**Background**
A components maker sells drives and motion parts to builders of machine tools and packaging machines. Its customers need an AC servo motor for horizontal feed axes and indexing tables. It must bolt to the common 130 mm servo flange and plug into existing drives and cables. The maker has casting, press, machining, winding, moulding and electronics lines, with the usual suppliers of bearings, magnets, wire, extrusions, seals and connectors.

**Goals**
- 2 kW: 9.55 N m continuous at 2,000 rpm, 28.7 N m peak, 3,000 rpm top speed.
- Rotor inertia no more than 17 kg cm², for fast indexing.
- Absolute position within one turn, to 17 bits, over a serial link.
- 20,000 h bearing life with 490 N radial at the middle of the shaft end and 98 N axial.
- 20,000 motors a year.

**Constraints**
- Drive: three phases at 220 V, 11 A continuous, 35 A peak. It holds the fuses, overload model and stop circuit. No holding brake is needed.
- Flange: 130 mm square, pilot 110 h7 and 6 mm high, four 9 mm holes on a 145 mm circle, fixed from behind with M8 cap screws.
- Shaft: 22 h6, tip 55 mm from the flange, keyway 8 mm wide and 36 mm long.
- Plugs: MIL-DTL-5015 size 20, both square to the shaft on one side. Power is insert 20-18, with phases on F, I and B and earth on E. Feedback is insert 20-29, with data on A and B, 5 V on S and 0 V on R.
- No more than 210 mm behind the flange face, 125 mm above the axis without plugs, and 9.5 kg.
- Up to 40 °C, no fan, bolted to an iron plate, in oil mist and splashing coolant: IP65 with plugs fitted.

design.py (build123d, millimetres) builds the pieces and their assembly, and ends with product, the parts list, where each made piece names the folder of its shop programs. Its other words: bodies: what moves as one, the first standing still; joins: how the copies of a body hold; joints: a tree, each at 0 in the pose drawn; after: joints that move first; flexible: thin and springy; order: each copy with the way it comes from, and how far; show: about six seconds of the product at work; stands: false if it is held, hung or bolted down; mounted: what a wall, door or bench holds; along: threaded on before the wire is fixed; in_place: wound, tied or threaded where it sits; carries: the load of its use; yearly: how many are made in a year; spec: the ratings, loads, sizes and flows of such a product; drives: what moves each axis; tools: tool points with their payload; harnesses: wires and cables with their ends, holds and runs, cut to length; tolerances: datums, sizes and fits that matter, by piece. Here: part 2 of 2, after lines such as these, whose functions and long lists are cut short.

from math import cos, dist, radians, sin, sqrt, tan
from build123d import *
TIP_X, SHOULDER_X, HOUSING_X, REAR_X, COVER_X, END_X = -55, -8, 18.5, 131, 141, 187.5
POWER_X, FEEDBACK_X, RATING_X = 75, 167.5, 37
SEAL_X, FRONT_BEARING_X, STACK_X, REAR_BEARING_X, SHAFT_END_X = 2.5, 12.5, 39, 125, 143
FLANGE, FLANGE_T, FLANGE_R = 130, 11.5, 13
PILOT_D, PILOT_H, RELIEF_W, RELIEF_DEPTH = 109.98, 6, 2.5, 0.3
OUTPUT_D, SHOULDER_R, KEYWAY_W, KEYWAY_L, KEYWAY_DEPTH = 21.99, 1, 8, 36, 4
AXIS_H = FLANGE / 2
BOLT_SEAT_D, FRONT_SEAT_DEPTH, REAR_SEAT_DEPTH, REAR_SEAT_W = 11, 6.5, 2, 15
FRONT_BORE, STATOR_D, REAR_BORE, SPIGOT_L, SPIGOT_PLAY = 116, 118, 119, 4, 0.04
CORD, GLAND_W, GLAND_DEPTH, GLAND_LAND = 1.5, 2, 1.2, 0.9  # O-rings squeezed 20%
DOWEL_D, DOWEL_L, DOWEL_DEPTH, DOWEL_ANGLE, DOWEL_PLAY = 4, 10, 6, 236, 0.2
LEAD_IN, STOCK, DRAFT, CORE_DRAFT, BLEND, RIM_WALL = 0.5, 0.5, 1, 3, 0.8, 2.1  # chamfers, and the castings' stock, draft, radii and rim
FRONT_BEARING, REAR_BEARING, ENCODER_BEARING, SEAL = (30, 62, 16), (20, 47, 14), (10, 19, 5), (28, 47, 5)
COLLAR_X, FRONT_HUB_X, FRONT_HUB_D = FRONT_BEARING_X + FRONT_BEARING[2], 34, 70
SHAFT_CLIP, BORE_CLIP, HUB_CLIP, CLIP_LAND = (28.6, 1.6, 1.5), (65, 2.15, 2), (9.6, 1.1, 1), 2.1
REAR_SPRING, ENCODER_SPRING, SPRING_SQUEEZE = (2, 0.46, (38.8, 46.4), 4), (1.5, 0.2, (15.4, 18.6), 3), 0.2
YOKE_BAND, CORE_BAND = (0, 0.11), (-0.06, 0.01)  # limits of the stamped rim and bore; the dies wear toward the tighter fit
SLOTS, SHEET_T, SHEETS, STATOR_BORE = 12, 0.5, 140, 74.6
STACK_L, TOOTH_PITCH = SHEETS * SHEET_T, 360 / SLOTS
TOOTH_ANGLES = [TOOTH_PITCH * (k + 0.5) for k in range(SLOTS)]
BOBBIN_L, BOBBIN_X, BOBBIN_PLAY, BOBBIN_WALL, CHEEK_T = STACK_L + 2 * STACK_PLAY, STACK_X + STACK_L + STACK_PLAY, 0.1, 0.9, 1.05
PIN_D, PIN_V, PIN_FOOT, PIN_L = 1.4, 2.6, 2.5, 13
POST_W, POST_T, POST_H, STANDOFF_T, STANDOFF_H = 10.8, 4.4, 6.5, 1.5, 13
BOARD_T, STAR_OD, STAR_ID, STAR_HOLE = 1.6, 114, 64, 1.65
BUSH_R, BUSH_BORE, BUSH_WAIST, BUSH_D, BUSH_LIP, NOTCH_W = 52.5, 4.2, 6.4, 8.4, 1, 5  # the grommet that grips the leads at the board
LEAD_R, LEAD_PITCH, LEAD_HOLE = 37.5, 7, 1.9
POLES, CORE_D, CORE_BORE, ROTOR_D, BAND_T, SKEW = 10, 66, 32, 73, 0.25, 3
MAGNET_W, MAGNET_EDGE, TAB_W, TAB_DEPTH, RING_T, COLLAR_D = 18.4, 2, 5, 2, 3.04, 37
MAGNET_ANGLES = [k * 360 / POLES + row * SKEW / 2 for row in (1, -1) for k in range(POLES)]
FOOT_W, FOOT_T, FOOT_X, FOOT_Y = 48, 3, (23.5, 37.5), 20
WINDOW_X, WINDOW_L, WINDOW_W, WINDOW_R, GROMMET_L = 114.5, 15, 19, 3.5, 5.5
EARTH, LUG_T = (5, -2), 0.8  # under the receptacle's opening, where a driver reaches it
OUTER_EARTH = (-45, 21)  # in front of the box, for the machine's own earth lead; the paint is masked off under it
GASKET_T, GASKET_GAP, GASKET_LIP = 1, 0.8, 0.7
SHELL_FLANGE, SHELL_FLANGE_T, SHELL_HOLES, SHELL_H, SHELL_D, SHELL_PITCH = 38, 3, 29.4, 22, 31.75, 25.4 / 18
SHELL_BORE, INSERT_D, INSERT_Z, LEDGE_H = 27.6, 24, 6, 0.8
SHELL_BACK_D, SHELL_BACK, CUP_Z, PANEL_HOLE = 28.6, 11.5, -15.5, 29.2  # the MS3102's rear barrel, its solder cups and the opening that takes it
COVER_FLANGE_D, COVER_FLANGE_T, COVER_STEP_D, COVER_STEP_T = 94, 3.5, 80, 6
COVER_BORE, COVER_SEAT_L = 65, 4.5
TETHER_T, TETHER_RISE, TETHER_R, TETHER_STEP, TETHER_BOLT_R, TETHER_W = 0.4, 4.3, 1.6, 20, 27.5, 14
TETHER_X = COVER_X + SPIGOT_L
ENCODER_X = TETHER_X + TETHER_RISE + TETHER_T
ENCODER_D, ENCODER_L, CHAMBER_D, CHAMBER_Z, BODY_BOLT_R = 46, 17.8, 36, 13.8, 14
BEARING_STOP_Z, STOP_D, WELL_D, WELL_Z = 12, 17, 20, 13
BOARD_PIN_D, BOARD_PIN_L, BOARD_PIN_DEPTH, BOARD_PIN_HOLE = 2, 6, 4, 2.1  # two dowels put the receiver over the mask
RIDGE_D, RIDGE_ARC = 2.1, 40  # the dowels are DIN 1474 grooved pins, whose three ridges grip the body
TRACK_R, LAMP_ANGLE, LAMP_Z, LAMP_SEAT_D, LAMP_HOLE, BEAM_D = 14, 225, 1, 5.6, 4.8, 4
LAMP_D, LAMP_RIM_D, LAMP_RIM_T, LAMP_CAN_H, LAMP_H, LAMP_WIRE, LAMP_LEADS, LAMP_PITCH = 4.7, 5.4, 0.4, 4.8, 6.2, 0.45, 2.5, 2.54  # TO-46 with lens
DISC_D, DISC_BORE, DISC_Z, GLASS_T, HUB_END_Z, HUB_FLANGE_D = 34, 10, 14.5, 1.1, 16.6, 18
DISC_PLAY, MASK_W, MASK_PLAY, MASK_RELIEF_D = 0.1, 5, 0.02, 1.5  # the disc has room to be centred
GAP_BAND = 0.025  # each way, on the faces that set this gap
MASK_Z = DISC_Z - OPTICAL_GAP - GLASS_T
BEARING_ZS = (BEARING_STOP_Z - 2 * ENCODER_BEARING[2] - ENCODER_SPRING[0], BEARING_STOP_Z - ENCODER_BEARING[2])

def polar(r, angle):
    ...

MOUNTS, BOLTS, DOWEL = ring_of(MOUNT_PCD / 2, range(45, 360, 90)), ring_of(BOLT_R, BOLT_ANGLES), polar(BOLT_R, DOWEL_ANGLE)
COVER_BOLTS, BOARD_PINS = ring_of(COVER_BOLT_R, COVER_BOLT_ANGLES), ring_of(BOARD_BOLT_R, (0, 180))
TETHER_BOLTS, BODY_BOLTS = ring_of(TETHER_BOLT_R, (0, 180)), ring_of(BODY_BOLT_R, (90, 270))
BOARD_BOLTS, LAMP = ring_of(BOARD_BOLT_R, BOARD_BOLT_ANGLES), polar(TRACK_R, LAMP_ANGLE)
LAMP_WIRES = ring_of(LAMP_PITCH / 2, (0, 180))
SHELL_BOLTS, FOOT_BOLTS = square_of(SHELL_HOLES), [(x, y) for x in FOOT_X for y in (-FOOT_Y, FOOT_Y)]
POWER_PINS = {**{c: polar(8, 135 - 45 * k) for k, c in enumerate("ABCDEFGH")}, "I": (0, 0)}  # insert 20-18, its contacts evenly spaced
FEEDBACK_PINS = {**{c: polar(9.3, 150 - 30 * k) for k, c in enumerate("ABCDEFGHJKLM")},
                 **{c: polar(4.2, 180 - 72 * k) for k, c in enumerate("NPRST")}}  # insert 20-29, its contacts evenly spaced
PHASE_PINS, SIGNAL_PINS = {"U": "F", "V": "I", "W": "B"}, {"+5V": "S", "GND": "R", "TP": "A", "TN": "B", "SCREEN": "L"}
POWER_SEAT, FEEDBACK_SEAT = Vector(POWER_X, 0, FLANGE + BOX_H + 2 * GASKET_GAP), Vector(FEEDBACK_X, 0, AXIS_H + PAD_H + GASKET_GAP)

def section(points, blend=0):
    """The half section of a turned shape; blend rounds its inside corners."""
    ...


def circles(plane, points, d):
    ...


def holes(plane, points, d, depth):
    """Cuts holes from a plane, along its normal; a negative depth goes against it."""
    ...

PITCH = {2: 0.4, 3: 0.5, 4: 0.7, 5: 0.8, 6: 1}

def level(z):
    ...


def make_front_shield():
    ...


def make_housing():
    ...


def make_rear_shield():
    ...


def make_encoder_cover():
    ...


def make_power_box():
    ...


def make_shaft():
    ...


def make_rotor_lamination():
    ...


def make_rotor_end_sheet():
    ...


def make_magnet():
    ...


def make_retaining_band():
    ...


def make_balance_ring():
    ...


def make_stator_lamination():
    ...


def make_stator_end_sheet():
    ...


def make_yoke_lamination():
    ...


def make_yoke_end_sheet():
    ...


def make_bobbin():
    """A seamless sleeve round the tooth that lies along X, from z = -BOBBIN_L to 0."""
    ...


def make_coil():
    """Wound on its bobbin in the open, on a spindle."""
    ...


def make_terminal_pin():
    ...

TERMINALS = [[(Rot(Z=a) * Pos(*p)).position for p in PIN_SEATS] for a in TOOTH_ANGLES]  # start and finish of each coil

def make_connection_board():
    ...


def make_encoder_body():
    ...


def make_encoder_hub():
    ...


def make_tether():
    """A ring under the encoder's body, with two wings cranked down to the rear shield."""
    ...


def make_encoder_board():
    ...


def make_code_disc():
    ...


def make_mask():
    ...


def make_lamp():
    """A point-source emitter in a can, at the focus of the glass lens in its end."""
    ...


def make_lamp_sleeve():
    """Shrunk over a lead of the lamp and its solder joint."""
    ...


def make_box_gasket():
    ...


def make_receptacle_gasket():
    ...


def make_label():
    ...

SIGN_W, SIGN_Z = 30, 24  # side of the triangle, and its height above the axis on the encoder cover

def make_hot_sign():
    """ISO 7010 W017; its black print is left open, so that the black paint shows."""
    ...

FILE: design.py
# ---------------------------------------------------------------- Bought parts
def make_receptacle(contacts):
    """Shell and insert; contacts is a list of (place, diameter)."""
    crest, root, first = SHELL_D / 2, SHELL_D / 2 - 0.8, SHELL_FLANGE_T + 2
    thread = [(r, first + (k + f) * SHELL_PITCH) for k in range(11) for r, f in ((root, 0.1), (crest, 0.45), (crest, 0.55), (root, 0.9))]
    with BuildPart() as shell:
        with BuildSketch():
            RectangleRounded(SHELL_FLANGE, SHELL_FLANGE, 4)
        extrude(amount=SHELL_FLANGE_T)
        chamfer(shell.edges().group_by(Axis.Z)[-1], 0.4)
        revolve(section([(0, -SHELL_BACK), (SHELL_BACK_D / 2, -SHELL_BACK), (SHELL_BACK_D / 2, 0), (crest, 0), (crest, first - 1), (root, first - 0.5),
                         *thread, (root, SHELL_H - 0.3), (root - 0.3, SHELL_H), (SHELL_BORE / 2, SHELL_H), (SHELL_BORE / 2, INSERT_Z + LEDGE_H),
                         (INSERT_D / 2, INSERT_Z + LEDGE_H), (INSERT_D / 2, INSERT_Z), (0, INSERT_Z)]), Axis.Z)
        fillet([e for e in shell.edges().filter_by(GeomType.CIRCLE) if abs(e.radius - crest) < 0.01 and abs(e.arc_center.Z - SHELL_FLANGE_T) < 0.01], BLEND)
        with BuildSketch(level(INSERT_Z)), Locations((-SHELL_BORE / 2 + 0.4, 0)):  # polarising key
            RectangleRounded(2, 2, 0.6)
        extrude(amount=SHELL_H - INSERT_Z - 1.5)
        holes(Plane.XY, SHELL_BOLTS, 3.2, SHELL_FLANGE_T)
        for d in {d for _, d in contacts}:
            holes(level(INSERT_Z), [p for p, size in contacts if size == d], d, -INSERT_Z - SHELL_BACK)
    return shell.part


def make_contact(d, height):
    """A pin contact with its solder cup."""
    with BuildPart() as contact:
        revolve(section([(0, CUP_Z), (d / 2 + 0.5, CUP_Z), (d / 2 + 0.5, -SHELL_BACK), (d / 2, -SHELL_BACK), (d / 2, height), (0, height)]), Axis.Z)
        fillet(contact.edges().group_by(Axis.Z)[-1].filter_by(GeomType.CIRCLE), 0.45 * d)
    return contact.part


def make_bearing(sizes):
    """Inner ring with its raceway, and outer ring with the seals and the row of balls that runs in that raceway."""
    bore, d, width = sizes
    race, rim, groove = bore / 2 + 0.16 * (d - bore), d / 2 - 0.13 * (d - bore), 0.04 * (d - bore)
    raceway = [(race, 0.32 * width), (race - groove, 0.4 * width), (race - groove, 0.6 * width), (race, 0.68 * width)]
    with BuildPart() as outer:
        revolve(section([(rim, 0.3), (rim, 0), (d / 2 - 0.3, 0), (d / 2, 0.3), (d / 2, width - 0.3), (d / 2 - 0.3, width), (rim, width), (rim, width - 0.3),
                         *[(r + 0.03, z) for r, z in [(race, width - 0.3), *raceway[::-1], (race, 0.3)]]]), Axis.Z)
    with BuildPart() as inner:
        revolve(section([(bore / 2 + 0.3, 0), (bore / 2, 0.3), (bore / 2, width - 0.3), (bore / 2 + 0.3, width), (race, width), *raceway[::-1], (race, 0)]), Axis.Z)
    return inner.part, outer.part


def make_seal_case():
    r, width = SEAL[1] / 2, SEAL[2]
    with BuildPart() as case:
        revolve(section([(15.5, 0), (r - 0.6, 0), (r, 0.6), (r, width), (r - 0.8, width), (r - 0.8, 0.8), (15.5, 0.8)]), Axis.Z)
    return case.part


def make_seal_lip():
    r = SEAL[0] / 2
    with BuildPart() as lip:
        revolve(section([(r + 0.7, 0.8), (SEAL[1] / 2 - 0.8, 0.8), (SEAL[1] / 2 - 0.8, 1.5), (r + 1.7, 1.5), (r + 1.7, 4.7), (r + 0.5, 4.7), (r - 0.2, 4), (r + 0.7, 2.5)]), Axis.Z)
    return lip.part


def make_circlip(clip, back, lug, eye):
    """DIN 471; back and lug are its widths opposite the gap and beside it."""
    r = clip[0] / 2
    with BuildPart() as ring:
        with BuildSketch():
            with Locations((0, -0.2 * back)):
                Circle(r + 0.8 * back)
            with Locations((0, r + 0.4 * lug)):
                RectangleRounded(2.2 * lug, 1.12 * lug, eye)
            Circle(r + lug, mode=Mode.INTERSECT)
            Circle(r, mode=Mode.SUBTRACT)
            Rectangle(0.4 * lug, 2 * r, align=(Align.CENTER, Align.MIN), mode=Mode.SUBTRACT)
        extrude(amount=clip[2])
        holes(Plane.XY, [(way * 0.64 * lug, r + 0.45 * lug) for way in (-1, 1)], eye, clip[2])
    return ring.part


def make_bore_circlip():
    """DIN 472."""
    r = BORE_CLIP[0] / 2
    with BuildPart() as ring:
        with BuildSketch():
            Circle(r)
            with Locations((0, 1.1)):
                Circle(r - 4.4, mode=Mode.SUBTRACT)
            with Locations((0, r - 4)):
                RectangleRounded(28, 9, 2.5)
            Circle(r, mode=Mode.INTERSECT)
            Rectangle(16, r, align=(Align.CENTER, Align.MIN), mode=Mode.SUBTRACT)
        extrude(amount=BORE_CLIP[2])
        holes(Plane.XY, [(-11, r - 5.5), (11, r - 5.5)], 2.5, BORE_CLIP[2])
    return ring.part


def make_wave_spring(room, thickness, diameters, waves):
    """Drawn a little higher than its room, since it presses."""
    rise = (room + SPRING_SQUEEZE - thickness) / 2
    rims = [Edge.make_spline([Vector(*polar(d / 2, a), rise * (1 + cos(radians(waves * a)))) for a in range(0, 360, 9)], periodic=True, parameters=list(range(41)))
            for d in diameters]
    with BuildPart() as spring:
        add(Solid.extrude(Face.make_surface_from_curves(*rims), (0, 0, thickness)))
    return spring.part


def make_lead_grommet():
    lips = [(BUSH_D / 2, -BUSH_LIP), (BUSH_D / 2, 0), (BUSH_WAIST / 2, 0), (BUSH_WAIST / 2, BOARD_T), (BUSH_D / 2, BOARD_T), (BUSH_D / 2, BOARD_T + BUSH_LIP)]
    with BuildPart() as grommet:
        revolve(section([(BUSH_BORE / 2, -BUSH_LIP), *lips, (BUSH_BORE / 2, BOARD_T + BUSH_LIP)]), Axis.Z)
        rims = grommet.edges().filter_by(GeomType.CIRCLE).group_by(Axis.Z)
        fillet(rims[0] + rims[-1], 0.6)
    return grommet.part


def make_o_ring(bore):
    with BuildPart() as ring:
        Torus((bore - CORD) / 2, CORD / 2)
    return ring.part


def make_dowel(d, length):
    with BuildPart() as dowel:
        extrude(circles(Plane.XY, [(0, 0)], d), amount=length)
        chamfer(dowel.edges().filter_by(GeomType.CIRCLE), d / 10)
    return dowel.part


def make_board_dowel():
    """A grooved pin: its ridges rise from the leading end to the middle, and its plain half places the board."""
    plain, middle = make_dowel(BOARD_PIN_D, BOARD_PIN_L), BOARD_PIN_L / 2
    with BuildPart() as ridge:
        revolve(section([(0, LEAD_IN), (BOARD_PIN_D / 2, LEAD_IN), (RIDGE_D / 2, middle), (0, middle)]), Axis.Z, RIDGE_ARC)
    with BuildPart() as dowel:
        add(plain)
        with PolarLocations(0, 3):
            add(ridge.part)
    return dowel.part


HEADS = {("cap", 3): (5.5, 3, 2.5), ("cap", 4): (7, 4, 3), ("cap", 6): (10, 6, 5), ("button", 4): (7.6, 2.2, 2.5),
         ("pan", 2): (4, 1.6, 2.2), ("pan", 3): (5.6, 2.4, 3.2), ("pan", 4): (8, 3.1, 4.4)}  # diameter, height, recess


def make_screw(kind, d, length, washer=0):
    """ISO 4762 cap, ISO 7380 button or ISO 7045 pan head screw; washer is the thickness of a captive spring washer."""
    across, height, recess = HEADS[kind, d]
    top, tip = washer + height, washer - length
    under = [(across / 2, 0), (across / 2, washer - 0.15), (across / 2 - 0.3, washer), (across / 2, washer + 0.15)] if washer else [(across / 2, 0)]
    with BuildPart() as screw:
        revolve(section([(0, tip), (0.39 * d, tip), (d / 2, tip + 0.11 * d), (d / 2, 0), *under, (across / 2, top), (0, top)]), Axis.Z)
        fillet(screw.edges().group_by(Axis.Z)[-1].filter_by(GeomType.CIRCLE), height * {"cap": 0.1, "pan": 0.55, "button": 0.85}[kind])
        with BuildSketch(level(top)):
            if kind == "pan":
                Rectangle(recess, recess / 4)
                Rectangle(recess / 4, recess)
            else:
                RegularPolygon(recess / 2, 6, major_radius=False, rotation=30)
        extrude(amount=-0.55 * height, mode=Mode.SUBTRACT)
    return screw.part


if __name__ == "__main__":
    def at(x, y=0, z=0):
        """On the motor's axis at station x, or y and z off it."""
        return Plane((x, y, AXIS_H + z), x_dir=(0, 1, 0), z_dir=(1, 0, 0)).location

    flip, sunk = Rot(X=180), (GASKET_T - GASKET_GAP) / 2
    box_place = Pos(POWER_X, 0, FLANGE + GASKET_GAP)
    power, feedback = Pos(POWER_SEAT), Pos(FEEDBACK_SEAT)
    stack_end = STACK_X + STACK_L
    stator_sheet, yoke_sheet, rotor_sheet, rotor_end = make_stator_lamination(), make_yoke_lamination(), make_rotor_lamination(), make_rotor_end_sheet()
    rotor_packs, lamp_place = [at(STACK_X), at(stack_end) * flip], at(ENCODER_X + LAMP_Z, *LAMP) * Rot(Z=LAMP_ANGLE + 90)
    bobbin, coil, pin, magnet, ring = make_bobbin(), make_coil(), make_terminal_pin(), make_magnet(), make_balance_ring()
    dowel, board_pin, sleeve = make_dowel(DOWEL_D, DOWEL_L), make_board_dowel(), make_lamp_sleeve()
    gasket, label, thick_pin, thin_pin = make_receptacle_gasket(), make_label(), make_contact(2.4, 19), make_contact(1.6, 15)
    front_inner, front_outer = make_bearing(FRONT_BEARING)
    rear_inner, rear_outer = make_bearing(REAR_BEARING)
    small_inner, small_outer = make_bearing(ENCODER_BEARING)
    small_places = [at(ENCODER_X + z) for z in BEARING_ZS]
    front_screw, rear_screw = make_screw("cap", 6, 25), make_screw("cap", 6, 20, 1.6)
    cover_screw, long_screw, short_screw = make_screw("cap", 3, 10, 1), make_screw("pan", 3, 35, 1.2), make_screw("pan", 3, 10, 1)
    tether_screw, board_screw, earth_screw = make_screw("pan", 3, 6), make_screw("pan", 2, 6), make_screw("pan", 4, 8, 1.6)
    hot_sign = make_hot_sign()
    sign_places = [at(END_X, 0, SIGN_Z), *[Plane((POWER_X, way * AXIS_H, AXIS_H), x_dir=(-way, 0, 0), z_dir=(0, way, 0)).location for way in (1, -1)]]

    assembly = Compound(children=[
        at(HOUSING_X) * make_housing(),  # Housing-1
        at(0) * make_front_shield(),  # Front shield-1
        at(REAR_X) * make_rear_shield(),  # Rear shield-1
        at(COVER_X) * make_encoder_cover(),  # Encoder cover-1
        box_place * make_power_box(),  # Power box-1
        at(0) * make_shaft(),  # Shaft-1
        *[at(STACK_X + k * SHEET_T) * stator_sheet for k in range(SHEETS - 1)],  # Stator lamination
        at(stack_end - SHEET_T) * make_stator_end_sheet(),  # Stator end sheet-1
        *[at(STACK_X + k * SHEET_T) * yoke_sheet for k in range(SHEETS - 1)],  # Yoke lamination
        at(stack_end - SHEET_T) * make_yoke_end_sheet(),  # Yoke end sheet-1
        *[at(BOBBIN_X) * Rot(Z=a) * bobbin for a in TOOTH_ANGLES],  # Bobbin
        *[at(BOBBIN_X) * Rot(Z=a) * coil for a in TOOTH_ANGLES],  # Coil
        *[at(BOBBIN_X + PIN_FOOT, p.X, p.Y) * pin for pair in TERMINALS for p in pair],  # Terminal pin
        at(BOBBIN_X + STANDOFF_H) * make_connection_board(),  # Connection board-1
        at(BOBBIN_X + STANDOFF_H, 0, BUSH_R) * make_lead_grommet(),  # Lead grommet-1
        *[pack * Pos(Z=k * SHEET_T) * rotor_sheet for pack in rotor_packs for k in range(SHEETS // 2 - 1)],  # Rotor lamination
        *[pack * Pos(Z=STACK_L / 2 - SHEET_T) * rotor_end for pack in rotor_packs],  # Rotor end sheet
        *[at(STACK_X + k // POLES * STACK_L / 2) * Rot(Z=a) * magnet for k, a in enumerate(MAGNET_ANGLES)],  # Magnet
        at(STACK_X) * make_retaining_band(),  # Retaining band-1
        *[at(x) * ring for x in (STACK_X - RING_T, stack_end)],  # Balance ring
        at(FRONT_BEARING_X) * front_inner,  # Front bearing inner-1
        at(FRONT_BEARING_X) * front_outer,  # Front bearing outer-1
        at(REAR_BEARING_X) * rear_inner,  # Rear bearing inner-1
        at(REAR_BEARING_X) * rear_outer,  # Rear bearing outer-1
        at(FRONT_BEARING_X - SHAFT_CLIP[2]) * make_circlip(SHAFT_CLIP, 3.5, 5, 2),  # Circlip-1
        at(COLLAR_X) * make_bore_circlip(),  # Bore circlip-1
        at(REAR_BEARING_X + REAR_BEARING[2] - SPRING_SQUEEZE / 2) * make_wave_spring(*REAR_SPRING),  # Wave spring-1
        at(SEAL_X) * make_seal_case(),  # Seal case-1
        at(SEAL_X) * make_seal_lip(),  # Seal lip-1
        at(HOUSING_X + GLAND_LAND + GLAND_W / 2) * make_o_ring(FRONT_BORE),  # Front O-ring-1
        at(REAR_X - GLAND_LAND - GLAND_W / 2) * make_o_ring(REAR_BORE),  # Rear O-ring-1
        at(COVER_X + GLAND_LAND + GLAND_W / 2) * make_o_ring(COVER_BORE),  # Cover O-ring-1
        *[at(x, *DOWEL) * dowel for x in (HOUSING_X + DOWEL_DEPTH - DOWEL_L, REAR_X - DOWEL_DEPTH)],  # Dowel
        at(ENCODER_X) * make_encoder_body(),  # Encoder body-1
        at(ENCODER_X) * make_encoder_hub(),  # Encoder hub-1
        *[place * small_inner for place in small_places],  # Encoder bearing inner
        *[place * small_outer for place in small_places],  # Encoder bearing outer
        at(ENCODER_X + DISC_Z) * make_code_disc(),  # Code disc-1
        at(ENCODER_X + BEARING_ZS[0] + ENCODER_BEARING[2] - SPRING_SQUEEZE / 2) * make_wave_spring(*ENCODER_SPRING),  # Encoder spring-1
        at(ENCODER_X + BEARING_ZS[0] - HUB_CLIP[2]) * make_circlip(HUB_CLIP, 1.8, 3.3, 1.5),  # Hub circlip-1
        at(ENCODER_X + MASK_Z, *LAMP) * Rot(Z=LAMP_ANGLE) * make_mask(),  # Mask-1
        lamp_place * make_lamp(),  # Lamp-1
        *[lamp_place * Pos(*p, -LAMP_LEADS) * sleeve for p in LAMP_WIRES],  # Lamp sleeve
        *[at(ENCODER_X + ENCODER_L - BOARD_PIN_DEPTH, *p) * board_pin for p in BOARD_PINS],  # Board dowel
        at(ENCODER_X + ENCODER_L) * make_encoder_board(),  # Encoder board-1
        at(TETHER_X) * make_tether(),  # Tether-1
        Pos(POWER_X, 0, FLANGE - sunk) * make_box_gasket(),  # Box gasket-1
        *[place * Pos(Z=-GASKET_GAP - sunk) * gasket for place in (power, feedback)],  # Receptacle gasket
        power * make_receptacle([(p, 2.4 if c in PHASE_PINS.values() else 1.6) for c, p in POWER_PINS.items()]),  # Power receptacle-1
        *[power * Pos(*POWER_PINS[c]) * thick_pin for c in PHASE_PINS.values()],  # Phase contact
        *[power * Pos(*POWER_PINS[c]) * thin_pin for c in "EACDGH"],  # Small contact
        feedback * make_receptacle([(p, 1.6) for p in FEEDBACK_PINS.values()]),  # Feedback receptacle-1
        *[feedback * Pos(*p) * thin_pin for p in FEEDBACK_PINS.values()],  # Feedback contact
        Pos(RATING_X, -5, FLANGE) * Rot(Z=90) * label,  # Label-1
        at(END_X, 0, -2) * label,  # Label-2
        *[place * hot_sign for place in sign_places],  # Hot sign
        *[at(FRONT_SEAT_DEPTH, *p) * flip * front_screw for p in BOLTS],  # Front screw
        *[at(COVER_X - REAR_SEAT_DEPTH, *p) * rear_screw for p in BOLTS],  # Rear screw
        *[at(COVER_X + COVER_FLANGE_T, *p) * cover_screw for p in COVER_BOLTS],  # Cover screw
        *[box_place * Pos(*p, FOOT_T) * cover_screw for p in FOOT_BOLTS],  # Cover screw
        *[power * Pos(*p, SHELL_FLANGE_T) * long_screw for p in SHELL_BOLTS],  # Power screw
        *[feedback * Pos(*p, SHELL_FLANGE_T) * short_screw for p in SHELL_BOLTS],  # Feedback screw
        *[at(TETHER_X + TETHER_RISE, *p) * flip * tether_screw for p in BODY_BOLTS],  # Tether screw
        *[at(TETHER_X + TETHER_T, *p) * tether_screw for p in TETHER_BOLTS],  # Tether screw
        *[at(ENCODER_X + ENCODER_L + BOARD_T, *p) * board_screw for p in BOARD_BOLTS],  # Board screw
        at(ENCODER_X + HUB_END_Z) * make_screw("button", 4, 40),  # Centre screw-1
        Pos(POWER_X, 0, FLANGE + LUG_T) * Pos(*EARTH) * earth_screw,  # Earth screw-1
        Pos(POWER_X, 0, FLANGE) * Pos(*OUTER_EARTH) * earth_screw,  # Earth screw-2
    ])


def copies(name, count, first=1):
    return [f"{name}-{k}" for k in range(first, first + count)]


def put(names, way, travel):
    return {"put": [names] if isinstance(names, str) else names, "from": way, "travel": travel}


def pack(name, sheets, way):
    """Sheets that the die stacks and locks; from there on they are handled as one part."""
    return {"group": name, "steps": [{"put": sheets[:1]}, *[put(sheet, way, 5) for sheet in sheets[1:]]]}


def cup(receptacle, place=(0, 0)):
    """The end of a contact's solder cup."""
    return list(receptacle + Vector(*place, CUP_Z))


def beside_axis(x, r, angle):
    y, z = polar(r, angle)
    return [x, y, AXIS_H + z]


def in_box(*points):
    """Points from the housing's top, under the power receptacle."""
    return [[POWER_X + x, y, FLANGE + z] for x, y, z in points]


def sems(name, d, length, grams):
    """A screw with a captive spring washer; length is what stands out under the washer."""
    return {"bought": name, "material": "bolt steel 23MnB4", "finish": "blackened steel", "grams": grams,
            "threads": [{"male": True, "d": d, "pitch": PITCH[d], "from": [0, 0, 0], "to": [0, 0, -length]}]}


FRONT, REAR, TOP, DOWN, BLACK = [-1, 0, 0], [1, 0, 0], [0, 0, 1], [0, 0, -1], "#232326 paint"
STATOR_SHEETS, YOKE_SHEETS = ([*copies(f"{core} lamination", SHEETS - 1), f"{core} end sheet-1"] for core in ("Stator", "Yoke"))
ROTOR_PACKS = [[*copies("Rotor lamination", SHEETS // 2 - 1, 1 + k * (SHEETS // 2 - 1)), f"Rotor end sheet-{k + 1}"] for k in range(2)]
ROTOR_SHEETS = ROTOR_PACKS[0] + ROTOR_PACKS[1][::-1]
POWER_UNIT = ["Power receptacle-1", *copies("Phase contact", 3), *copies("Small contact", 6)]
FEEDBACK_UNIT = ["Feedback receptacle-1", *copies("Feedback contact", len(FEEDBACK_PINS))]
POWER_NAME, FEEDBACK_NAME = "MS3102A 20-18P box receptacle, 500 V 23 A", "MS3102A 20-29P box receptacle, 17 contacts"
SEAL_NAME, BEARING_NAME = "radial shaft seal 28 x 47 x 5, NBR in a steel case", "ball bearing 6206-2RS, 30 x 62 x 16"
LEAD_X, LEAD_LOOP_R = BOBBIN_X + STANDOFF_H + BOARD_T, (BUSH_R - LEAD_R) / 2

product = {
    "name": "AC servo motor, 130 mm flange, 2 kW",
    "yearly": 20000,
    "pieces": {
        "Housing": {"folder": "housing", "material": "aluminium 6063-T6", "finish": BLACK},
        "Front shield": {"folder": "front_shield", "material": "aluminium A356", "finish": BLACK, "inside": "aluminium"},  # the flange face is bare too
        "Rear shield": {"folder": "rear_shield", "material": "aluminium A380", "finish": BLACK},
        "Encoder cover": {"folder": "encoder_cover", "material": "aluminium A380", "finish": BLACK},
        "Power box": {"folder": "power_box", "material": "aluminium A380", "finish": BLACK},
        "Shaft": {"folder": "shaft", "material": "steel C45", "finish": "steel"},
        "Stator lamination": {"folder": "stator_lamination", "material": "electrical steel M400-50A", "finish": "steel"},
        "Stator end sheet": {"folder": "stator_end_sheet", "material": "electrical steel M400-50A", "finish": "steel"},
        "Yoke lamination": {"folder": "yoke_lamination", "material": "electrical steel M400-50A", "finish": "steel"},
        "Yoke end sheet": {"folder": "yoke_end_sheet", "material": "electrical steel M400-50A", "finish": "steel"},
        "Bobbin": {"folder": "bobbin", "material": "PBT-GF30 V0", "finish": "#e3d5ac plastic"},
        "Coil": {"folder": "coil", "material": "copper", "finish": "copper", "flexible": True},  # soft wire while it is wound, rigid once varnished
        "Terminal pin": {"folder": "terminal_pin", "material": "copper", "finish": "tin"},
        "Connection board": {"folder": "connection_board", "material": "FR4", "finish": "green plastic"},
        "Rotor lamination": {"folder": "rotor_lamination", "material": "electrical steel M400-50A", "finish": "steel"},
        "Rotor end sheet": {"folder": "rotor_end_sheet", "material": "electrical steel M400-50A", "finish": "steel"},
        "Balance ring": {"folder": "balance_ring", "material": "aluminium 5052-H32", "finish": "aluminium"},
        "Encoder body": {"folder": "encoder_body", "material": "aluminium 6061-T6", "finish": "aluminium"},
        "Encoder hub": {"folder": "encoder_hub", "material": "stainless steel 303", "finish": "stainless steel"},
        "Encoder board": {"folder": "encoder_board", "material": "FR4", "finish": "green plastic"},
        "Tether": {"folder": "tether", "material": "stainless spring steel 301", "finish": "stainless steel"},
        "Box gasket": {"folder": "box_gasket", "material": "rubber NBR", "finish": "black rubber"},
        "Receptacle gasket": {"folder": "receptacle_gasket", "material": "rubber NBR", "finish": "black rubber"},
        "Label": {"folder": "label", "material": "PET", "finish": "white plastic"},
        "Magnet": {"bought": "sintered NdFeB arc magnet N48SH, 35 x 18.4 x 3.5, nickel plated", "material": "NdFeB", "finish": "nickel", "grams": 14.6},
        "Retaining band": {"bought": "resin-impregnated glass banding tape, 0.25 thick", "material": "glass fibre tape", "finish": "#d9cf9a plastic", "grams": 7},
        "Front bearing inner": {"bought": BEARING_NAME, "material": "bearing steel 100Cr6", "finish": "steel", "grams": 60},
        "Front bearing outer": {"bought": BEARING_NAME, "material": "bearing steel 100Cr6", "finish": "steel", "grams": 140},
        "Rear bearing inner": {"bought": "BEARING 6204", "grams": 30},
        "Rear bearing outer": {"bought": "BEARING 6204", "grams": 76},
        "Encoder bearing inner": {"bought": "BEARING 6800", "grams": 1.6},
        "Encoder bearing outer": {"bought": "BEARING 6800", "grams": 3.8},
        "Circlip": {"bought": "circlip DIN 471 30 x 1.5", "material": "spring steel", "finish": "blackened steel", "grams": 3.3, "flexible": True},
        "Bore circlip": {"bought": "circlip DIN 472 62 x 2", "material": "spring steel", "finish": "blackened steel", "grams": 11.2, "flexible": True},
        "Hub circlip": {"bought": "circlip DIN 471 10 x 1", "material": "spring steel", "finish": "blackened steel", "grams": 0.34, "flexible": True},
        "Encoder spring": {"bought": "wave spring washer for a 19 mm bore, 2.2 high when free, 15 N at 1.5", "material": "spring steel", "finish": "blackened steel", "grams": 0.14, "flexible": True},
        "Wave spring": {"bought": "wave spring washer for a 47 mm bore, 3.8 high when free, 129 N at 2", "material": "spring steel", "finish": "blackened steel", "grams": 1.8, "flexible": True},
        "Seal case": {"bought": SEAL_NAME, "material": "steel DC01", "finish": "steel", "grams": 10},
        "Seal lip": {"bought": SEAL_NAME, "material": "rubber NBR", "finish": "black rubber", "grams": 1.3},
        "Front O-ring": {"bought": "ORING 113x1.5"},
        "Rear O-ring": {"bought": "ORING 116x1.5"},
        "Cover O-ring": {"bought": "ORING 62x1.5"},
        "Dowel": {"bought": "ISO2338 4x10"},
        "Board dowel": {"bought": "grooved pin DIN 1474 2 x 6", "material": "stainless steel 303", "finish": "stainless steel", "grams": 0.15},
        "Lead grommet": {"bought": "silicone grommet, bore 4.2, for a hole of 6.4 in 1.6", "material": "silicone", "finish": "black rubber", "grams": 0.13},
        "Code disc": {"bought": "chrome-on-glass code disc 34 x 10 x 1.1, 1024 lines with nonius tracks, bore ground true to them within 0.005", "material": "glass", "finish": "clear", "grams": 2.3},
        "Mask": {"bought": "chrome-on-glass reticle 5 x 5 x 1.1", "material": "glass", "finish": "clear", "grams": 0.1},
        "Lamp": {"bought": "infrared encoder LED, 850 nm, 20 mA, TO-46 can with collimating lens, beam within 2 degrees, both leads insulated from the can", "material": "steel DC01", "finish": "nickel", "grams": 0.3},
        "Lamp sleeve": {"bought": "heat-shrink tubing 1.2, adhesive lined", "material": "polyolefin", "finish": "black plastic", "grams": 0.004},
        "Power receptacle": {"bought": POWER_NAME, "material": "aluminium", "finish": "#474842 paint", "grams": 32},
        "Phase contact": {"bought": POWER_NAME, "material": "brass", "finish": "silver", "grams": 1.2},
        "Small contact": {"bought": POWER_NAME, "material": "brass", "finish": "silver", "grams": 0.5},
        "Feedback receptacle": {"bought": FEEDBACK_NAME, "material": "aluminium", "finish": "#474842 paint", "grams": 32},
        "Feedback contact": {"bought": FEEDBACK_NAME, "material": "brass", "finish": "silver", "grams": 0.5},
        "Front screw": {"bought": "ISO4762 M6x25", "finish": "blackened steel"},
        "Rear screw": sems("SEMS socket cap screw M6 with captive spring washer, 20 long", 6, 18.4, 7.2),
        "Cover screw": sems("SEMS socket cap screw M3 with captive spring washer, 10 long", 3, 9, 1),
        "Power screw": sems("SEMS cross pan head screw M3 with captive spring washer, 35 long", 3, 33.8, 2.1),
        "Feedback screw": sems("SEMS cross pan head screw M3 with captive spring washer, 10 long", 3, 9, 0.9),
        "Tether screw": {"bought": "ISO7045 M3x6"},
        "Board screw": {"bought": "ISO7045 M2x6"},
        "Centre screw": {"bought": "ISO7380 M4x40"},
        "Earth screw": {**sems("SEMS cross pan head screw M4 with captive spring washer, 8 long", 4, 6.4, 1.9), "finish": "zinc steel"},
        "Hot sign": {"bought": "hot-surface sign ISO 7010 W017, 30 mm, self-adhesive", "material": "PET", "finish": "#f2c200 plastic", "grams": 0.05},
    },
    "bodies": {
        "frame": ["Housing-1"],
        "rotor": ["Shaft-1", *ROTOR_SHEETS, *copies("Magnet", 2 * POLES), "Retaining band-1", *copies("Balance ring", 2), "Front bearing inner-1",
                  "Rear bearing inner-1", "Circlip-1", "Encoder hub-1", "Hub circlip-1", *copies("Encoder bearing inner", 2), "Code disc-1", "Centre screw-1"],
    },
    "joins": [
        # The die presses the dimples of each pack together; the warmed yoke closes on the teeth, and the housing is shrunk onto it
        *[[a, b, "press"] for sheets in (STATOR_SHEETS, YOKE_SHEETS, *ROTOR_PACKS) for a, b in zip(sheets, sheets[1:])],
        *[[teeth, yoke, "press"] for teeth, yoke in zip(STATOR_SHEETS, YOKE_SHEETS)],
        *[[sheet, "Housing-1", "press"] for sheet in YOKE_SHEETS],
        # Impregnating varnish sets the bobbins and their coils
        *[[bobbin, STATOR_SHEETS[SHEETS // 2], "glue"] for bobbin in copies("Bobbin", SLOTS)],
        *[[f"Coil-{k}", f"Bobbin-{k}", "glue"] for k in range(1, SLOTS + 1)],
        *[[f"Terminal pin-{k + 1}", f"Bobbin-{k // 2 + 1}", "glue"] for k in range(2 * SLOTS)],
        *[[f"Terminal pin-{k + 1}", f"Coil-{k // 2 + 1}", "solder"] for k in range(2 * SLOTS)],
        *[[pin, "Connection board-1", "solder"] for pin in copies("Terminal pin", 2 * SLOTS)],
        # The core packs go on warmed to 250 C
        *[[piece, "Shaft-1", "press"] for piece in [*ROTOR_SHEETS, *copies("Balance ring", 2), "Front bearing inner-1", "Rear bearing inner-1"]],
        *[[f"Magnet-{k + 1}", ROTOR_SHEETS[SHEETS // 4 + k // POLES * SHEETS // 2], "glue"] for k in range(2 * POLES)],
        *[["Retaining band-1", magnet, "glue"] for magnet in copies("Magnet", 2 * POLES)],
        # The magnets' epoxy also bonds the aluminium rings, whose grip fades with heat
        ["Balance ring-1", ROTOR_SHEETS[0], "glue"], ["Balance ring-2", ROTOR_SHEETS[-1], "glue"],
        # The seal and the housing's dowels are sold oversize, but drawn at their nominal sizes
        ["Seal case-1", "Front shield-1", "press"],
        *[[dowel, "Housing-1", "press"] for dowel in copies("Dowel", 2)],
        *[[dowel, "Encoder body-1", "press"] for dowel in copies("Board dowel", 2)],
        # The encoder's spring preloads its bearings back to back before their retaining compound sets
        *[[ring, "Encoder hub-1", "glue"] for ring in copies("Encoder bearing inner", 2)],
        *[[ring, "Encoder body-1", "glue"] for ring in copies("Encoder bearing outer", 2)],
        ["Code disc-1", "Encoder hub-1", "glue"], ["Mask-1", "Encoder body-1", "glue"], ["Lamp-1", "Encoder body-1", "glue"],
        *[[sleeve, "Lamp-1", "glue"] for sleeve in copies("Lamp sleeve", 2)],
        *[[screw, piece, "glue"] for piece, screws in (("Housing-1", copies("Front screw", 4)),
                                                       ("Encoder body-1", copies("Tether screw", 2) + copies("Board screw", 3)),
                                                       ("Rear shield-1", copies("Tether screw", 2, 3)), ("Shaft-1", ["Centre screw-1"])) for screw in screws],
        ["Label-1", "Housing-1", "glue"], ["Label-2", "Encoder cover-1", "glue"],
        ["Hot sign-1", "Encoder cover-1", "glue"], ["Hot sign-2", "Housing-1", "glue"], ["Hot sign-3", "Housing-1", "glue"],
    ],
    "joints": [{"name": "shaft", "type": "hinge", "on": "frame", "moves": "rotor", "at": [FRONT_BEARING_X + FRONT_BEARING[2] / 2, 0, AXIS_H], "axis": [1, 0, 0]}],
    # 0.87 N m/A with warm magnets: 9.6 N m at 11 A, and 158 V between leads at 3,000 rpm. The peak takes 33 A cold and about 35 A warm.
    "drives": [{"joint": "shaft", "by": ["Coil-3", "Magnet-1"], "rated": 9.55, "peak": 28.7, "speed": 18000, "brake": False}],

    "tools": [{"on": "Shaft-1", "at": [(TIP_X + SHOULDER_X) / 2, 0, AXIS_H], "payload_kg": 50}],
    "order": [
        pack("tooth ring", STATOR_SHEETS, REAR), pack("yoke", YOKE_SHEETS, REAR), pack("front core", ROTOR_PACKS[0], REAR), pack("rear core", ROTOR_PACKS[1], FRONT),
        *[{"group": f"wound bobbin {k}", "steps": [{"put": [f"Bobbin-{k}"]}, put(copies("Terminal pin", 2, 2 * k - 1), REAR, 15), {"put": [f"Coil-{k}"], "in_place": "wound"}]}
          for k in range(1, SLOTS + 1)],
        # The phase leads are soldered to the loose board, trimmed and inspected, and lie folded until the stator is in the housing
        {"group": "board", "steps": [{"put": ["Connection board-1"]}, put("Lead grommet-1", TOP, 12)]},
        {"group": "stator", "steps": [
            {"put": ["@tooth ring"]}, *[put(f"@wound bobbin {k}", [0, *polar(1, a)], 25) for k, a in enumerate(TOOTH_ANGLES, 1)],
            put("@yoke", FRONT, 90), put("@board", REAR, 10)]},
        {"group": "front shield", "steps": [
            {"put": ["Front shield-1"]}, put(["Front bearing inner-1", "Front bearing outer-1"], REAR, 30), put("Bore circlip-1", REAR, 15), put("Front O-ring-1", REAR, 25)]},
        {"group": "rotor", "steps": [
            {"put": ["Shaft-1"]}, put("Balance ring-1", REAR, 110), put("@front core", REAR, 110), put("@rear core", REAR, 75),
            *[put(magnet, [0, *polar(1, a)], 10) for magnet, a in zip(copies("Magnet", 2 * POLES), MAGNET_ANGLES)],
            put("Balance ring-2", REAR, 40), {"put": ["Retaining band-1"], "in_place": "wound"},
            put(["Rear bearing inner-1", "Rear bearing outer-1"], REAR, 25),
            put("@front shield", FRONT, 95), put("Circlip-1", FRONT, 70)]},  # a sleeve presses on the inner ring, through the seal's seat
        {"group": "lamp", "steps": [{"put": ["Lamp-1"]}, put(copies("Lamp sleeve", 2), FRONT, 5)]},  # wired and sleeved at the bench
        {"group": "encoder", "steps": [
            {"put": ["Encoder body-1"]}, put(copies("Board dowel", 2), REAR, 10), put("Mask-1", REAR, 10),
            put(["Encoder bearing inner-2", "Encoder bearing outer-2"], FRONT, 20), put("Encoder hub-1", REAR, 40), put("Encoder spring-1", FRONT, 30),
            put(["Encoder bearing inner-1", "Encoder bearing outer-1"], FRONT, 30), put("Hub circlip-1", FRONT, 25),
            # With the hub turning in its bearings, the disc's track is centred under a camera to 0.002, and its glue is then cured by light
            put("Code disc-1", REAR, 10), put("@lamp", FRONT, 30),
            put("Tether-1", FRONT, 20), put(copies("Tether screw", 2), FRONT, 25),
            put("Encoder board-1", REAR, 10), put(copies("Board screw", 3), REAR, 15)]},
        {"put": ["Housing-1"]}, put("@stator", REAR, 110), put("Dowel-1", FRONT, 10), put("Dowel-2", REAR, 10),
        # The leads are drawn up through the window and the open box. The receptacle is soldered on above it, and their slack is coiled inside
        put("Box gasket-1", TOP, 10), put("Earth screw-1", TOP, 10), put("Power box-1", TOP, 15), put(copies("Cover screw", 4, 5), TOP, 35),
        put("Receptacle gasket-1", TOP, 10), put(POWER_UNIT, TOP, 20), put(copies("Power screw", 4), TOP, 60),
        put("@rotor", FRONT, 150), put(copies("Front screw", 4), FRONT, 40),
        {"group": "rear shield", "steps": [{"put": ["Rear shield-1"]}, put("Rear O-ring-1", FRONT, 10), put("Cover O-ring-1", REAR, 10), put("Wave spring-1", FRONT, 20)]},
        put("@rear shield", REAR, 25), put(copies("Rear screw", 4), REAR, 30),
        put("@encoder", REAR, 20), put("Centre screw-1", REAR, 55), put(copies("Tether screw", 2, 3), REAR, 40),
        {"group": "cover", "steps": [
            {"put": ["Encoder cover-1"]}, put("Receptacle gasket-2", TOP, 10), put(FEEDBACK_UNIT, TOP, 20), put(copies("Feedback screw", 4), TOP, 35)]},
        put("@cover", REAR, 45), put(copies("Cover screw", 4), REAR, 55),
        put(["Seal case-1", "Seal lip-1"], FRONT, 70), put("Earth screw-2", TOP, 10), put("Label-1", TOP, 5), put("Label-2", REAR, 5),
        put("Hot sign-1", REAR, 5), put("Hot sign-2", [0, 1, 0], 5), put("Hot sign-3", [0, -1, 0], 5),
    ],
    # The servo drive stands in the machine's cabinet with the fuses and the overload protection, and the wiring ends at the two receptacles.
    # Encoder: the drive's feedback port, 5 V, 0.2 A, by contacts S and R; the board makes its own 3.3 V, feeds the lamp, and answers on A and B.
    # Stop: the machine's stop button cuts the drive. There is no brake, so contacts G and H stay free.
    "harnesses": [
        {"name": "Phase leads", "after": "Receptacle gasket-1",
         "ends": {"board": {"board": "Connection board-1", "ref": "J1", "out": REAR, "after": "Connection board-1"},
                  "socket": {"on": "Phase contact-2", "by": "solder", "at": cup(POWER_SEAT), "out": DOWN, "row": [0, 1, 0], "amps": 23,
                             "pins": {c: cup(POWER_SEAT, POWER_PINS[c]) for c in PHASE_PINS.values()}}},
         "holds": {"grommet": {"by": "Lead grommet-1", "at": beside_axis(LEAD_X - BOARD_T / 2, BUSH_R, 90), "along": FRONT, "after": "Lead grommet-1"}},
         "runs": [["board", 27, beside_axis(LEAD_X + 2 + LEAD_LOOP_R, LEAD_R + LEAD_LOOP_R, 90), "grommet"],
                  {"via": ["grommet", 104, [WINDOW_X, 0, FLANGE - 5], [WINDOW_X - 3, 0, FLANGE + 1.5], [WINDOW_X - 10, 0, FLANGE + 5],
                           *in_box((20, 0, 6), (8, 11, 6.5), (-5, 13, 6.5), (-13, 6, 6), (-14, -1, 5.5), (-9, -5.5, 3), (-2.5, -2.5, 3)), "socket"], "dressed": True}],
         "wires": [[net, f"board.{k}", f"socket.{c}", f"1.5 mm2 PTFE 600 V {colour}", 11]
                   for k, ((net, c), colour) in enumerate(zip(PHASE_PINS.items(), ("red", "white", "black")), 1)]},
        {"name": "Earth lead", "after": "Receptacle gasket-1",
         "ends": {"lug": {"on": "Earth screw-1", "by": "ring M4", "at": [POWER_X + EARTH[0], EARTH[1], FLANGE], "out": [-0.6, 0.8, 0], "row": TOP, "after": "Earth screw-1"},
                  "socket": {"on": "Small contact-1", "by": "solder", "at": cup(POWER_SEAT, POWER_PINS["E"]), "out": DOWN}},
         "runs": [{"via": ["lug", 57, *in_box((-5, 11.5, 2.2), (-14, 7, 2.2), (-13, -7, 2.2), (-5, -14, 2.2), (2, -14, 2.2), (5, -8.5, 3.5)), "socket"], "dressed": True}],
         "wires": [["PE", "lug.1", "socket.1", "1.5 mm2 PTFE 600 V green-yellow"]]},
        {"name": "Feedback leads", "after": "@encoder",
         "ends": {"board": {"board": "Encoder board-1", "ref": "J1"},
                  "socket": {"on": "Feedback contact-1", "by": "solder", "at": cup(FEEDBACK_SEAT), "out": DOWN, "row": [0, 1, 0],
                             "pins": {c: cup(FEEDBACK_SEAT, FEEDBACK_PINS[c]) for c in SIGNAL_PINS.values()}}},
         "runs": [{"via": ["board", 75, beside_axis(END_X - 5, 10, 30), beside_axis(END_X - 8, 22, 30), beside_axis(END_X - 13, 26, 70), "socket"], "cover": "twisted"}],
         "wires": [[net, f"board.{k}", f"socket.{c}", f"AWG26 PTFE {colour}", 0.2]
                   for k, ((net, c), colour) in enumerate(zip(SIGNAL_PINS.items(), ("red", "black", "blue", "white", "grey")), 1)]},
        {"name": "Lamp leads", "after": "Board screw-1",
         "ends": {"lamp": {"on": "Lamp-1", "by": "solder", "at": beside_axis(ENCODER_X + LAMP_Z - LAMP_LEADS, TRACK_R, LAMP_ANGLE), "out": FRONT,
                           "row": [0, *polar(1, LAMP_ANGLE + 90)], "pitch": LAMP_PITCH, "after": "Lamp-1"},
                  "board": {"board": "Encoder board-1", "ref": "J2"}},
         "holds": {"tape": {"by": "tape", "on": "Encoder body-1", "at": beside_axis(ENCODER_X + ENCODER_L / 2, ENCODER_D / 2 + 0.8, LAMP_ANGLE), "along": REAR}},
         "runs": [["lamp", 23, beside_axis(TETHER_X + 0.5, 18, LAMP_ANGLE), "tape", 33, beside_axis(END_X - 8, 21, LAMP_ANGLE - 12), "board"]],
         "wires": [["LAMP", "lamp.1", "board.1", "AWG28 PTFE red", 0.02], ["GND", "lamp.2", "board.2", "AWG28 PTFE black", 0.02]]},
    ],
    "show": [{"move": {"shaft": 90}, "seconds": 0.7}, {"move": {"shaft": 180}, "seconds": 0.7}, {"move": {"shaft": 0}, "seconds": 0.8},
             {"move": {"shaft": 1080}, "seconds": 2.2, "steady": True}, {"move": {"shaft": 360}, "seconds": 1.6}],
    # Shaft end h6 and pilot h7; the stamped seats of both cores; the faces that set the gap between disc and mask
    "tolerances": {
        "Shaft": {"features": [{"at": [OUTPUT_D / 2, 0, (TIP_X + SHOULDER_X) / 2], "size": [-0.003, 0.01]}]},
        "Front shield": {"features": [{"at": [PILOT_D / 2, 0, -PILOT_H / 2], "size": [-0.015, 0.02]}]},
        **{f"Yoke {sheet}": {"features": [{"at": [-STATOR_D / 2, 0, SHEET_T / 2], "size": list(YOKE_BAND)}]} for sheet in ("lamination", "end sheet")},
        **{f"Rotor {sheet}": {"features": [{"at": [CORE_BORE / 2, 0, SHEET_T / 2], "size": list(CORE_BAND)}]} for sheet in ("lamination", "end sheet")},
        "Encoder body": {"features": [{"at": [(STOP_D + ENCODER_BEARING[1]) / 4, 0, BEARING_STOP_Z], "place": GAP_BAND},
                                      {"at": [*polar(TRACK_R + (BEAM_D + MASK_W) / 4, LAMP_ANGLE), MASK_Z], "place": GAP_BAND}]},
        "Encoder hub": {"features": [{"at": [ENCODER_BEARING[0] / 2 + LEAD_IN, 0, BEARING_STOP_Z], "place": GAP_BAND}]},
    },
    "carries": [{"on": ["Shaft-1"], "newtons": 490}],
    "stands": False, "mounted": ["Front shield-1"],
    "spec": {"size": [END_X - TIP_X, FLANGE, 178], "grams": 7800, "mates": [["Front shield-1", "PCD 145"]], "volts": 220, "watts": 2000, "ip": 65,
             "loads": [{"on": "Shaft-1", "newtons": 490, "way": [0, 0, -1], "at": [(TIP_X + SHOULDER_X) / 2, 0, AXIS_H]},
                       {"on": "Shaft-1", "newtons": 98, "way": [1, 0, 0], "at": [TIP_X, 0, AXIS_H]}, {"joint": "shaft", "newton_metres": 28.7}]},
}
